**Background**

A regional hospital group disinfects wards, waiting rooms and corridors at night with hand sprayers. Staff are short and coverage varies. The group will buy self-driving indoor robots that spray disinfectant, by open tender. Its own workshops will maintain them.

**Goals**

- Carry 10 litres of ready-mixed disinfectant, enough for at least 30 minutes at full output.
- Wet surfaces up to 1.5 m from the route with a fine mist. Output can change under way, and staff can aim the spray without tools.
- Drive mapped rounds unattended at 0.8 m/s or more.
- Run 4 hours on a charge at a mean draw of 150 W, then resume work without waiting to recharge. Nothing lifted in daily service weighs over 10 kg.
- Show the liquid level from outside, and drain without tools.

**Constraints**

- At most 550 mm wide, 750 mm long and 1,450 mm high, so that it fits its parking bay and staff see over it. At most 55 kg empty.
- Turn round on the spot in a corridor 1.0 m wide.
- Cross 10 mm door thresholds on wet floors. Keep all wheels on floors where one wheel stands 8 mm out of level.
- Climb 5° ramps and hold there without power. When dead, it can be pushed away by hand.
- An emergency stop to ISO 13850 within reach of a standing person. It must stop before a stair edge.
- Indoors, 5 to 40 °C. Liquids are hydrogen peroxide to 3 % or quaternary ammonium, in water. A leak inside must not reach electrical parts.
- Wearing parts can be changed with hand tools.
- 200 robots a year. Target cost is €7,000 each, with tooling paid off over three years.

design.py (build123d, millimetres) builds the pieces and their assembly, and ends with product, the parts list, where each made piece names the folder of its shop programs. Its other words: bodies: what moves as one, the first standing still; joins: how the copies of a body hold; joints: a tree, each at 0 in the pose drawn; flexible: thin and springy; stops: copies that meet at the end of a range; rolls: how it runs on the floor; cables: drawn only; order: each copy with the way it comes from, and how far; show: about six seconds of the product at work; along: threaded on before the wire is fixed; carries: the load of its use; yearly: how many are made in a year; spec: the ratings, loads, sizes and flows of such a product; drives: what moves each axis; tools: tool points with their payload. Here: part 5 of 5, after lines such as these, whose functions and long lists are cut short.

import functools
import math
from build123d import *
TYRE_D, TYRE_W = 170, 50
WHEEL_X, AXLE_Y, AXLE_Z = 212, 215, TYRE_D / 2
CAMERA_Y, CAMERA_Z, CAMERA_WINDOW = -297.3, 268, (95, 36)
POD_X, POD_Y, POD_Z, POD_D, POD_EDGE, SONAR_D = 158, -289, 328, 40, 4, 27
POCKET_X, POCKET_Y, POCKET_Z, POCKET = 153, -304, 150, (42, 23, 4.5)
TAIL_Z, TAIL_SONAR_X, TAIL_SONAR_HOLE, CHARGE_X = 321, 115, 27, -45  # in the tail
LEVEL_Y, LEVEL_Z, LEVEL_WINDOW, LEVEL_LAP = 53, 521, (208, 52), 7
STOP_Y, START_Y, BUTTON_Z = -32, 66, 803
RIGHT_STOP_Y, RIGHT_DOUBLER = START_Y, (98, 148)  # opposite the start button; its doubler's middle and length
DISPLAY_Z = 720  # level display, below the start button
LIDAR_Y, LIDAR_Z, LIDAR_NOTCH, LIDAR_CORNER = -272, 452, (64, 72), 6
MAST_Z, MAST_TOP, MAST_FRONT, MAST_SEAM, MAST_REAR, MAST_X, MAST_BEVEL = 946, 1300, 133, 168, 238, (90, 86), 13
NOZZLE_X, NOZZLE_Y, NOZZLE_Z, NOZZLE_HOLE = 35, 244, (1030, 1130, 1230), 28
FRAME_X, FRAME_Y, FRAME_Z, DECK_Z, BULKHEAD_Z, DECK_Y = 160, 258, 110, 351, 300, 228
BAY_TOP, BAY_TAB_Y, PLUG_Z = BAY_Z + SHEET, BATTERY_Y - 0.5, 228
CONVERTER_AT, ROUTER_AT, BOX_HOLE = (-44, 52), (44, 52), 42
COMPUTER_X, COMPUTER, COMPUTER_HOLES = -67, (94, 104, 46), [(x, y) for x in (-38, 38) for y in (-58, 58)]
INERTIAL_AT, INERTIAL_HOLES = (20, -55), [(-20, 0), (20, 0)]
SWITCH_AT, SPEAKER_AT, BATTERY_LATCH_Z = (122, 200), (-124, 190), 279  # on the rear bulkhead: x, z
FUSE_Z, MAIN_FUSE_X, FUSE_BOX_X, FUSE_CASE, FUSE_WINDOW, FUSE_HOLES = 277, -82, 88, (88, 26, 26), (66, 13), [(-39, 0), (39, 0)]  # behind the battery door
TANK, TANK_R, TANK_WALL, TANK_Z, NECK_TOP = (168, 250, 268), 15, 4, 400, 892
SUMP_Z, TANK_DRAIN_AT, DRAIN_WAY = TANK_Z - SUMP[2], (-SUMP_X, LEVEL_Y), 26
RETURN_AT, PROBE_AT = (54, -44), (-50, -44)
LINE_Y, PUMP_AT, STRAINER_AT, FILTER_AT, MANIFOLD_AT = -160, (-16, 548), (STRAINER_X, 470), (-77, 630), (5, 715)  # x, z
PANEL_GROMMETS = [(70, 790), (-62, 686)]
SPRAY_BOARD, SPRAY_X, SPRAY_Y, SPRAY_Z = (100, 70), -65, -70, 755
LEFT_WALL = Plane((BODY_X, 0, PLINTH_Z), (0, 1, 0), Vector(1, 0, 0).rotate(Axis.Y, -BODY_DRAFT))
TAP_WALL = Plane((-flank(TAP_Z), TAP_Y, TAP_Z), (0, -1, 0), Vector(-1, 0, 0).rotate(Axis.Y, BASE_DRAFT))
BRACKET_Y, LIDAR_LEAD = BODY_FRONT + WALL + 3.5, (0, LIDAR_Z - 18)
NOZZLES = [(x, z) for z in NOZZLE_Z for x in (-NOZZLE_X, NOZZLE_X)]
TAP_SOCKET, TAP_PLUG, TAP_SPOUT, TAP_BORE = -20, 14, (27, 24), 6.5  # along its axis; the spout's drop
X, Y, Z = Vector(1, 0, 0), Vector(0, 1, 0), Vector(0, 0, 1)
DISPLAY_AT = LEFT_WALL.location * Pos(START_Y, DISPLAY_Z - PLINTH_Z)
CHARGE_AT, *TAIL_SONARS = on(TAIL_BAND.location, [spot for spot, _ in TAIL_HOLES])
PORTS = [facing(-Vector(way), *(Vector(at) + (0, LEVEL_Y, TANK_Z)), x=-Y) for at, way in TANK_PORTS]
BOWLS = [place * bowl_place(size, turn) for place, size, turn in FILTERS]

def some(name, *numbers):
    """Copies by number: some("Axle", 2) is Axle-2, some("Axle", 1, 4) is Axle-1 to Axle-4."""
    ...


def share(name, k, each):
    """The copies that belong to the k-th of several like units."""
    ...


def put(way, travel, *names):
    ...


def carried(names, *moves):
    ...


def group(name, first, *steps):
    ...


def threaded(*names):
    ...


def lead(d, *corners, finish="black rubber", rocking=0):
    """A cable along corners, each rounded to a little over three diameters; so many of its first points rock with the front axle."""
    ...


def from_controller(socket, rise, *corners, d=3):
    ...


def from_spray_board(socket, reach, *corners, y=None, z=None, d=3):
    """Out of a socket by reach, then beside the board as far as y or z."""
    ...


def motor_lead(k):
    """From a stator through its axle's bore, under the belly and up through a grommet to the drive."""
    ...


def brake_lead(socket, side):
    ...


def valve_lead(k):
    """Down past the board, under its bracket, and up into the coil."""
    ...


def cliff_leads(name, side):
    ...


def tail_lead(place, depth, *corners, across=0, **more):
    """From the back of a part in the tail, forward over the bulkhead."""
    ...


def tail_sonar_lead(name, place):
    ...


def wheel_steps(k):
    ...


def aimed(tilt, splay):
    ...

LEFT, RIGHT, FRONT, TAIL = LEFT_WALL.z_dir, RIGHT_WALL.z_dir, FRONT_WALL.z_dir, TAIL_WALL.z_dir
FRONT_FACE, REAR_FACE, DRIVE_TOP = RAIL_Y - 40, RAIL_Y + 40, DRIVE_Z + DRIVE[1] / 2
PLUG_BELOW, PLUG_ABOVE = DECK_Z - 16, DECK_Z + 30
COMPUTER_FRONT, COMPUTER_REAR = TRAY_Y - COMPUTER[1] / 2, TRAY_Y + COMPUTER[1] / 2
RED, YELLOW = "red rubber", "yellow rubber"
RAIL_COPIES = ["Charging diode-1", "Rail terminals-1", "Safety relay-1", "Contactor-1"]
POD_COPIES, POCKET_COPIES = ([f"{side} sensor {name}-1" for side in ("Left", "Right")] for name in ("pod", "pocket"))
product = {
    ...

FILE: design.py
    "tools": [{"on": "Tank-1", "at": [0, LEVEL_Y, TANK_Z + TANK[2] / 2], "payload_kg": 10}],
    "carries": [{"on": ["Tank-1"], "newtons": 100}],
    # Rails:
    #   25.6 V, 60 A: battery, plug, main fuse, main switch and fuse box, in 10 mm2; the return goes to the rail terminals.
    #   29.2 V, 10 A: charging socket, diode and 15 A fuse, joined ahead of the main switch, so it charges switched off and the socket's pins are dead.
    #   25.6 V, two 30 A fuses, cut by the stop chain: two poles of the contactor, one to each drive, in 4 mm2 out and back.
    #     Each motor takes 6 A rated and 14.3 A at its peak, 57 A in all; its lead has three cores of 1 mm2 and the Hall and encoder cores.
    #   25.6 V, 5 A fuse, cut by the stop chain: the third pole, through the body plug, to the spray board (pump 1.3 A, three valves 0.2 A each, level sensor and display).
    #     Its return has a pole of its own in the body plug and goes to the rail terminals.
    #   25.6 V, 5 A fuse: rail terminals to converter, safety relay and controller board, which switches the two brakes (0.4 A each) and reads their release switches.
    #   12 V, 8 A: converter to computer and router, and by the computer's lead to the lidar, 33 W in all.
    #   5 V and 3.3 V, 1 A: controller board to four ultrasonic, two range and four cliff sensors, inertial unit and speaker; the camera hangs on the computer's USB.
    # The stop chain runs through both stop buttons in series and the charging socket's pilot contact, which a plug opens, to the safety relay; the start button resets it.
    # The relay feeds the contactor's coil and, by the board, the brakes.
    # A cable is one line with all its cores; plugs, ties, bridges along the rail and the loops that let shell and sleeve come off are left out
    "cables": [
        *(motor_lead(k) for k in range(4)), brake_lead("left brake", 1), brake_lead("right brake", -1),
        lead(6.5, (-8, BAY_TAB_Y - 23.9, PLUG_Z), (-8, -62, PLUG_Z), (-8, -62, 307), (-100, 20, 307), (-100, 170, 307), (-100, 220, FUSE_Z), (-100, FRAME_Y, FUSE_Z), finish=RED),  # battery to main fuse
        lead(6.5, (8, BAY_TAB_Y - 23.9, PLUG_Z), (8, -62, PLUG_Z), (8, -62, 307), (-20, 20, 307), (-20, FRONT_FACE, 307)),  # battery return
        lead(6.5, (-58, FRAME_Y, FUSE_Z), (-58, 232, FUSE_Z), (0, 232, 308), (134, 232, 308), (134, 232, SWITCH_AT[1] + 22), finish=RED),  # main fuse to main switch
        lead(6.5, (112, 232, SWITCH_AT[1] + 22), (112, 232, FUSE_Z), (112, FRAME_Y, FUSE_Z), finish=RED),  # main switch to fuse box
        *(lead(d, (x, FRAME_Y, FUSE_Z), (x, REAR_FACE, FUSE_Z), finish=RED) for d, x in ((4.5, 60), (4.5, 67), (3, 73))),  # fuse box to contactor
        lead(4, (84, FRAME_Y, FUSE_Z), (84, 224, FUSE_Z), (84, 224, 314), (-24, 224, 314), (-24, REAR_FACE, 314), finish=RED),  # fuse box to rail terminals
        *(lead(4.5, (x, FRONT_FACE, 317), (x, 100, 317), (side * 142, 100, 317), (side * 142, 50, 317), (side * 142, 50, DRIVE_TOP), finish=RED) for side, x in ((1, 68), (-1, 56))),  # contactor to drives
        *(lead(4.5, (x, FRONT_FACE, 323), (x, 110, 323), (side * 150, 110, 323), (side * 150, 40, 323), (side * 150, 40, DRIVE_TOP)) for side, x in ((1, -40), (-1, -50))),  # their returns
        lead(3, (10, REAR_FACE, 290), (10, 221, 290), (36, 221, 290), (36, REAR_FACE, 290)),  # relay to the contactor's coil
        tail_lead(CHARGE_AT, 16, (-70, 240, 320), (-70, REAR_FACE, 320), across=6, d=4, finish=RED),  # charging socket to diode
        tail_lead(CHARGE_AT, 16, (CHARGE_X, REAR_FACE, 322), d=4),  # its return
        tail_lead(CHARGE_AT, 16, (0, 240, 322), (0, REAR_FACE, 322), across=-6, finish=YELLOW),  # pilot contact to relay
        lead(4, (-72, REAR_FACE, FUSE_Z), (-72, FRAME_Y, FUSE_Z), finish=RED),  # diode to charging fuse
        lead(4, (-44, FRONT_FACE, 280), (-44, CONVERTER_AT[1] + 35, 280), finish=RED),  # terminals to converter
        lead(4, (-58, CONVERTER_AT[1] - 35, 280), (-58, -72, 280), (-58, -72, 150), (-58, COMPUTER_REAR, 150)),  # converter to computer
        lead(3, (-30, CONVERTER_AT[1] - 35, 280), (-30, 0, 280), (30, 0, 280), (30, ROUTER_AT[1] - 35, 280)),  # converter to router
        lead(4, (50, ROUTER_AT[1] - 35, 276), (50, -80, 276), (50, -80, 158), (-30, -80, 158), (-30, COMPUTER_REAR, 158), finish="blue rubber"),  # network
        lead(4, (45, -FRAME_Y - 14, CAMERA_Z), (70, -FRAME_Y - 14, CAMERA_Z), (70, -FRAME_Y - 14, 215), (70, -242, 215), (-30, -242, 215), (-30, -242, 150), (-30, COMPUTER_FRONT, 150)),  # camera
        from_controller("serial", 158, (COMPUTER_X + COMPUTER[0] / 2, -200, 158)),
        from_controller("body", 285, (64, -205, 305), (64, -205, PLUG_BELOW)),
        from_controller("right drive", 250, (-142, -110, 300), (-142, -55, 300), (-142, -55, DRIVE_TOP)),

        from_controller("left drive", 300, (142, -55, 300), (142, -55, DRIVE_TOP)),
        *cliff_leads("left", 1), *cliff_leads("right", -1), tail_sonar_lead("right", TAIL_SONARS[0]), tail_sonar_lead("left", TAIL_SONARS[1]),
        *(from_controller(f"{name} range", rise, (side * 120, -236, rise), (side * 120, -236, 147), (side * POCKET_X, -269, 147), (side * POCKET_X, POCKET_Y + 23, 147)) for name, side, rise in (("left", 1, 180), ("right", -1, 195))),
        *(from_controller(f"{name} sonar", 270, (side * 125, -238, POD_Z), (side * POD_X, -238, POD_Z), (side * POD_X, POD_Y + 26, POD_Z)) for name, side in (("left", 1), ("right", -1))),
        from_controller("inertial", 170, (*INERTIAL_AT, 170), (*INERTIAL_AT, FRAME_Z + 12)),
        from_controller("speaker", 205, (-106, -95, 215), (-106, 205, 215), (SPEAKER_AT[0], 215, SPEAKER_AT[1]), (SPEAKER_AT[0], FRAME_Y - 20, SPEAKER_AT[1])),
        from_controller("relay", 302, (8, 60, 302), (8, FRONT_FACE, 302)),
        from_controller("power", 296, (-12, 0, 296), (-20, 100, 296), (-20, FRONT_FACE, 296), d=4),
        lead(4, (40, FRONT_FACE, 306), (40, -120, 306), (100, -180, 306), (77, -208, 306), (77, -208, PLUG_BELOW), finish=RED),  # contactor to body plug
        lead(4, (-32, FRONT_FACE, 300), (-32, 85, 300), (-32, 50, 318), (40, -30, 318), (40, -120, 318), (105, -185, 318), (105, -215, 318), (75, -215, 318), (75, -215, PLUG_BELOW)),  # its return
        lead(4, (-1, FRONT_FACE, 312), (-1, 80, 312), (20, -20, 312), (20, -130, 312), (70, -201, 312), (70, -201, PLUG_BELOW), finish=YELLOW),  # stop chain to relay
        lead(4, (68, -214, PLUG_BELOW), (68, -214, 292), (-60, -239, 230), (-60, -239, 150), (-60, COMPUTER_FRONT, 150), finish="blue rubber"),  # lidar to computer
        lead(4, (0, LIDAR_Y + 25, LIDAR_LEAD[1]), (0, -213, LIDAR_LEAD[1]), (64, -213, LIDAR_LEAD[1]), (64, -213, PLUG_ABOVE), finish="blue rubber"),  # lidar to body plug
        lead(4, (PANEL_GROMMETS[0][0], -213, PLUG_ABOVE), *((PANEL_GROMMETS[0][0], y, PANEL_GROMMETS[0][1]) for y in (-213, -120)), (97, -85, 800), (97, STOP_Y - 15, 800), finish=YELLOW),  # stop button
        lead(4, (97, STOP_Y + 15, 800), (97, START_Y - 15, 800), finish=YELLOW),  # start button
        lead(4, (97, START_Y + 15, 800), (97, 112, 800), (-97, 112, 800), (-97, RIGHT_STOP_Y + 15, 800), finish=YELLOW),  # right stop button
        from_spray_board("supply", 22, *((PANEL_GROMMETS[1][0], y, PANEL_GROMMETS[1][1]) for y in (-140, -205)), (66, -205, 470), (66, -205, PLUG_ABOVE), z=PANEL_GROMMETS[1][1], d=4),
        from_spray_board("pump", 15, (PUMP_AT[0], -110, 688), (PUMP_AT[0], -110, 655), (PUMP_AT[0], LINE_Y + 25, 655), z=688, d=4),
        from_spray_board("level", 12, (*PROBE_AT, 705), (*PROBE_AT, TANK_Z + TANK[2] + 18), z=705),
        from_spray_board("display", 12, (85, 2, SPRAY_Z - 18), (85, START_Y, DISPLAY_Z), (DISPLAY_AT * Pos(0, 0, -16)).position, y=2),
        *(valve_lead(k) for k in range(3)),
    ],
    "order": [
        {"put": some("Side frame", 1, 2)},
        put(Z, 15, some("Axle seat", 1, 2), some("Belly nut", 1, 6)), put(-Z, 15, some("Deck nut", 1, 6)),
        put(-Y, 30, "Front bulkhead-1"), put(Y, 30, "Rear bulkhead-1"), put(-Z, 40, "Axle carrier-1"),
        put(-Z, 40, some("Axle clamp", 1, 2)), put(-Z, 50, some("Clamp screw", 1, 8)),
        put(Z, 20, "Rubber mount-1", "Rubber mount-3"), put(-Z, 15, "Mount screw-1", "Mount screw-3"),
        put(-Y, 40, "Depth camera-1", some("Cliff sensor", 1, 2)), carried(some("Camera screw", 1, 2), 60 * Y, 120 * Z),
        *(carried(share("Cliff sensor screw", k, 2), 70 * Y, way * 80 * X, 260 * Z) for k, way in ((1, 1), (2, -1))),
        put(Y, 30, "Main fuse-1", "Fused terminals-1", some("Cliff sensor", 3, 4)), carried(some("Fuse holder screw", 1, 4), -60 * Y, 120 * Z),
        *(carried(share("Cliff sensor screw", k, 2), -70 * Y, way * 80 * X, 260 * Z) for k, way in ((3, 1), (4, -1))),
        put(-X, 60, "Motor drive-1"), put(X, 15, some("Drive screw", 1, 4)), put(X, 60, "Motor drive-2"), put(-X, 15, some("Drive screw", 5, 8)), put(X, 15, "Grommet-8"),
        put(Y, 30, "Main switch-1", "Main switch knob-1"), carried("Main switch block-1", -25 * Y, -60 * X, 220 * Z), carried("Speaker-1", -25 * Y, 60 * X, 220 * Z), put(Y, 15, some("Speaker screw", 1, 2)),
        group(
            "bay", "Battery bay-1", put(-Z, 15, some("Bay top nut", 1, 6)), put(-Y, 30, "Battery plug-1"), put(Y, 15, some("Plug screw", 1, 2)),
            put(Z, 20, "Converter-1", "Router-1", "Mounting rail-1"), put(Z, 15, some("Unit screw", 1, 4), some("Rail screw", 1, 2)), put(Z, 20, RAIL_COPIES),
        ),
        group(
            "cassette", "Belly plate-1", put(-Z, 15, some("Bay nut", 1, 8), some("Inertial nut", 1, 2)), put(Z, 15, some("Grommet", 1, 5)),
            put(Z, 20, some("Runner", 1, 2), "Inertial unit-1", "Rubber mount-2", "Rubber mount-4"), put(Z, 15, some("Runner screw", 1, 4), some("Inertial screw", 1, 2)), put(-Z, 15, "Mount screw-2", "Mount screw-4"),
            put(Z, 40, "@bay"), put(-Z, 15, some("Cable clip", 1, 4)), put(Z, 15, some("Bay screw", 1, 4), some("Clip screw", 1, 4)),
        ),
        put(-Z, 340, "@cassette"), put(-Z, 20, some("Belly screw", 1, 6)),
        group("rocker", "Rocker-1", put(-Y, 20, "Pivot bush-1"), put(Y, 20, "Pivot bush-2"), put(Z, 10, some("Bump stop", 1, 2))),
        put(-Z, 50, "@rocker"), put(-Y, 100, "Pivot screw-1"), put(Y, 25, "Pivot washer-1"), put(Y, 25, "Pivot nut-1"),
        *(step for k in range(1, 5) for step in wheel_steps(k)),
        *(put(-Z, 130, f"@wheel {k}") for k in range(1, 5)),
        put(-Z, 20, some("Clamp cap", 1, 4)), put(-Z, 30, some("Clamp cap screw", 1, 8)), put(-X, 50, some("Brake screw", 1, 2)), put(X, 50, some("Brake screw", 3, 4)),
        group(
            "tray", "Electronics tray-1", put(-Z, 15, some("Computer nut", 1, 4), some("Board standoff", 1, 4)),
            put(Z, 20, "Computer-1", "Controller board-1"), put(Z, 15, some("Computer screw", 1, 4), some("Board screw", 1, 4)),
        ),
        put(Z, 260, "@tray"), put(Z, 15, some("Mount screw", 5, 8)),
        # The chassis is wired now, open at the top; its fuses go in last. The shell's leads are plugged later, through the deck's hatch and the battery door
        put(Y, 290, "Battery-1"), put(Y, 30, "Latch body-2", "Latch knob-2"), put(-Y, 30, "Panel nut-2"),
        group("deck", "Deck-1", put(-Z, 15, some("Foot nut", 1, 8), some("Shell nut", 1, 10)), put(Z, 25, "Body plug-1", some("Shell spacer", 1, 4)), put(-Z, 25, "Panel nut-4")),
        put(Z, 40, "@deck"), put(Z, 15, some("Deck screw", 1, 6)),
        *(group(f"skirt cleat {k}", f"Skirt cleat-{k}", put(-Z, 15, f"Insert-{k}")) for k in range(1, 5)),
        *(group(f"pocket {k}", pocket, put(-Y, 30, f"Range sensor-{k}"), put(Y, 15, share("Range sensor screw", k, 2))) for k, pocket in enumerate(POCKET_COPIES, 1)),
        group("door", "Battery door-1", put(-TAIL, 10, "Door seal-1")),
        group(
            "shell", "Base shell-1", *(put(-Z, 80, f"@skirt cleat {k}") for k in range(1, 5)), put(Y, 50, "Camera window-1"), put(-Y, 50, POD_COPIES),
            put(-Y, 40, some("Sensor sleeve", 1, 2)), put(-Y, 40, some("Ultrasonic sensor", 1, 2)), put(Y, 40, "@pocket 1"), put(Y, 40, "@pocket 2"), put(Z, 15, "Sleeve stop-1"),
            put(TAIL, 20, some("Sensor grommet", 1, 2), "Charging socket-1"), put(TAIL, 40, some("Ultrasonic sensor", 3, 4), "Socket cap-1"), put(-TAIL, 20, "Panel nut-3"),
            put(TAP_WALL.z_dir, 30, "Drain tap-1", "Tap lever-1"), put(-TAP_WALL.z_dir, 30, "Panel nut-6"),
            put(TAIL, 20, "@door"), put(TAIL, 20, "Fixed hinge leaf-1", "Door hinge leaf-1"), put(TAIL, 20, some("Hinge screw", 1, 4)), put(-TAIL, 20, some("Hinge washer", 1, 4)), put(-TAIL, 20, some("Hinge nut", 1, 4)),
            put(TAIL, 20, "Latch body-1", "Latch knob-1"), put(-TAIL, 20, "Panel nut-1"), put(-TAIL, 20, "Latch cam-1"), put(-TAIL, 20, "Cam screw-1"),
        ),
        put(Z, 330, "@shell"), put(-Z, 20, some("Cleat washer", 1, 4)), put(-Z, 20, some("Shell screw", 3, 6)),
        group("lidar", "Lidar bracket-1", put(-Y, 15, "Lidar grommet-1"), put(-Z, 80, "Lidar-1"), put(Z, 15, some("Lidar screw", 1, 4))),
        put(Z, 40, "@lidar"), put(Z, 20, some("Lidar bracket screw", 1, 2), some("Shell screw", 1, 2)),
        group("body frame", "Foot plate-1", put(Z, 20, some("Upright", 1, 4)), put(-Z, 25, some("Upright screw", 1, 4)), put(Z, 400, some("Slot nut", 1), some("Slot nut", 3)), put(Z, 60, some("Slot nut", 2), some("Slot nut", 4))),
        put(Z, 60, "@body frame"), put(Z, 20, [f"Foot screw-{k}" for k in (1, 4, 5, 8)]),
        group("drip tray", "Drip tray-1", put(Z, 35, "Tray drain-1", "Tray grommet-1"), put(-Z, 35, "Panel nut-5")),
        put(Z, 520, "@drip tray"), put(Z, 20, some("Sealing washer", 1, 2)), put(Z, 20, some("Drip tray screw", 1, 2)), *threaded("Drain hose"),
        put(Z, 60, some("Tank bearer", 1, 2)), put(Z, 20, some("Bearer screw", 1, 4)),
        group("tank", "Tank-1", put(-Z, 20, "Tank outlet-1", "Drain port-1"), put(Z, 20, "Return port-1", "Filler neck-1", "Sensor bush-1"), put(Z, 290, "Level sensor-1")),
        *(group(f"strap {k}", f"Tank strap-{k}", put(-Z, 300, f"Strap pad-{k}")) for k in (1, 2)),
        put(Z, 500, "@tank"), *threaded("Tank drain hose"), put(Z, 560, "@strap 1"), put(Z, 560, "@strap 2"), put(Z, 20, [f"Foot screw-{k}" for k in (2, 3, 6, 7)]),
        group("manifold", "Manifold-1", put(Z, 20, some("Solenoid valve", 1, 3)), put(-X, 20, "Inlet fitting-1"), put(X, 20, "Relief valve-1")),
        group(
            "pump panel", "Pump panel-1", put(-Y, 15, some("Pump nut", 1, 6), some("Grommet", 6, 7)),
            put(Y, 20, "Pump-1", "Strainer-1", "Fine filter-1"), put(Y, 20, "@manifold"),
            put(Y, 50, some("Manifold sleeve", 1, 2)), put(Y, 10, some("Manifold washer", 1, 2)), put(Y, 55, some("Pump screw", 1, 4), some("Manifold screw", 1, 2)),
            put(-Y, 15, some("Filter screw", 1, 4)), put(-Z, 20, "Shut-off valve-1", "Shut-off lever-1"), put(Y, 20, "Filter bowl-1"), *threaded("Pump inlet hose", "Pump outlet hose", "Manifold hose"),
        ),
        carried("@pump panel", -3 * Y, 30 * Z, -100 * Y), put(-Y, 15, some("Panel washer", 1, 4)), put(-Y, 15, some("Panel screw", 1, 4)), put(Plane(BOWLS[0]).z_dir, 70, "Strainer bowl-1"), *threaded("Suction hose", "Return hose"),
        group("board bracket", "Board bracket-1", put(-Z, 15, some("Board bracket nut", 1, 2)), put(X, 15, some("Board standoff", 5, 8))),
        group("top plate", "Top plate-1", put(-Z, 15, some("Spine nut", 1, 4), some("Top plate nut", 1, 10)), put(-Z, 15, "@board bracket"), put(Z, 15, some("Board bracket screw", 1, 2), some("Cover spacer", 1, 4))),
        put(Z, 200, "@top plate"), put(Z, 25, some("Upright screw", 5, 8)),
        group("spine", "Mast spine-1", put(-Y, 15, some("Mast nut", 1, 4))),
        put(Z, 20, "@spine"), put(Z, 20, some("Spine screw", 1, 4)),
        group("flap", "Flap frame-1", put(LEFT, 10, "Flap magnet-2")), group("flap leaf", "Flap-1", put(-LEFT, 10, "Flap magnet-1")),
        group(
            "left side", "Left body side-1", put(-LEFT, 20, "Level window-1", "Button doubler-1", some("Body cleat", 4, 6), some("Seam strip", 1, 2)), put(-LEFT, 20, "@flap"), put(LEFT, 20, "@flap leaf"),
            put(-LEFT, 10, some("Flap O-ring", 1, 2)), put(LEFT_WALL.y_dir, 20, "Flap pin-1"), put(-LEFT_WALL.y_dir, 20, "Flap pin-2"),
            put(LEFT, 25, "Stop button body-1", "Stop button head-1"), put(LEFT, 25, "Start button body-1", "Start button head-1"), put(-LEFT, 25, some("Contact block", 1, 2)),
            put(LEFT, 20, "Level display-1"), put(-LEFT, 20, "Panel nut-7"),
        ),
        group("service frame", "Service frame-1", put(-RIGHT, 15, some("Service nut", 1, 6))),
        group(
            "right side", "Right body side-1", put(-RIGHT, 20, "@service frame"), put(-RIGHT, 20, "Right doubler-1", some("Body cleat", 1, 3), some("Seam strip", 3, 4)),
            put(RIGHT, 25, "Stop button body-2", "Stop button head-2"), put(-RIGHT, 25, "Contact block-3"),
        ),
        group("service cover", "Service cover-1", put(RIGHT, 20, "Service knob-1"), put(-RIGHT, 15, "Knob screw-1")),
        group(
            "sleeve", "Body front-1", put(FRONT, 20, "Badge surround-1", "Lidar hood-1"), put(FRONT, 20, "Badge-1"), put(-FRONT, 20, some("Hood screw", 1, 2)),
            put(Y, 20, "@left side"), put(Y, 20, "@right side"), put(Y, 20, "Body rear-1"),
        ),
        put(Z, 900, "@sleeve"), put(Z, 10, some("Cleat washer", 5, 10)), put(Z, 35, some("Body screw", 1, 6)),
        put(-X, 70, "Spray board-1"), put(-X, 70, some("Board screw", 5, 8)), put(RIGHT, 20, "@service cover"), put(RIGHT, 15, some("Service screw", 1, 6)),
        put(Z, 430, "Top cover-1"), put(Z, 20, some("Cover screw", 1, 4)), put(Z, 30, "Filler seal-1"), put(Z, 20, "Filler cap-1"),
        *(group(f"bar {k}", f"Nozzle bar-{k}", put(X, 15, f"Bar plug-{2 * k - 1}"), put(-X, 15, f"Bar plug-{2 * k}"), put(-Y, 15, f"Elbow fitting-{k}")) for k in (1, 2, 3)),
        *(put(-Y, 60, f"@bar {k}") for k in (1, 2, 3)),
        *(put(Y, 30, some(name, 1, 6)) for name in ("Nozzle socket", "Ball O-ring", "Nozzle ball", "Nozzle nut", "Misting tip")),
        *threaded("Lower mast hose", "Middle mast hose", "Upper mast hose"),
        group("mast front", "Mast front-1", put(Y, 50, some("Mast post", 1, 4)), put(Y, 15, some("Insert", 5, 8))),
        group("mast back", "Mast back-1", put(Y, 15, some("Nozzle grommet", 1, 6))),
        put(-Y, 90, "@mast front"), put(Y, 15, some("Post screw", 1, 4), some("Mast spacer", 1, 4)), put(Y, 115, "@mast back"), put(Y, 15, some("Mast screw", 1, 4)),
    ],
    "show": [
        {"move": aimed(20, 20), "seconds": 1},
        {"move": {"start button": 3}, "seconds": 0.2}, {"move": {"start button": 0}, "seconds": 0.2},
        {"move": {"roll": 1100}, "seconds": 2.2}, {"move": {"roll": 0}, "seconds": 2},
        {"move": {"door latch": 90, "flap": 80}, "seconds": 0.4}, {"move": {"battery door": 120}, "seconds": 0.6}, {"move": {"battery latch": 90}, "seconds": 0.2}, {"move": {"battery": 180}, "seconds": 0.7},
    ],
    "spec": {
        "grams": 45000, "size": [2 * WHEEL_X + TYRE_W, None, MAST_TOP], "volts": 25.6, "watts": 150, "run_hours": 4,
        "flows": [
            *({"of": "water", "bar": 6, "in": list(PORTS[0].position), "out": [x, NOZZLE_Y, z], "bore": 2} for x, z in NOZZLES),
            {"of": "water", "bar": 0.04, "in": [*TANK_DRAIN_AT, SUMP_Z - 6], "out": list(TAP_WALL.from_local_coords((0, -TAP_SPOUT[1] / 2, TAP_SPOUT[0]))), "open": {"drain tap": 90}, "shut": {"drain tap": 0}, "bore": 6},
        ],
    },
}
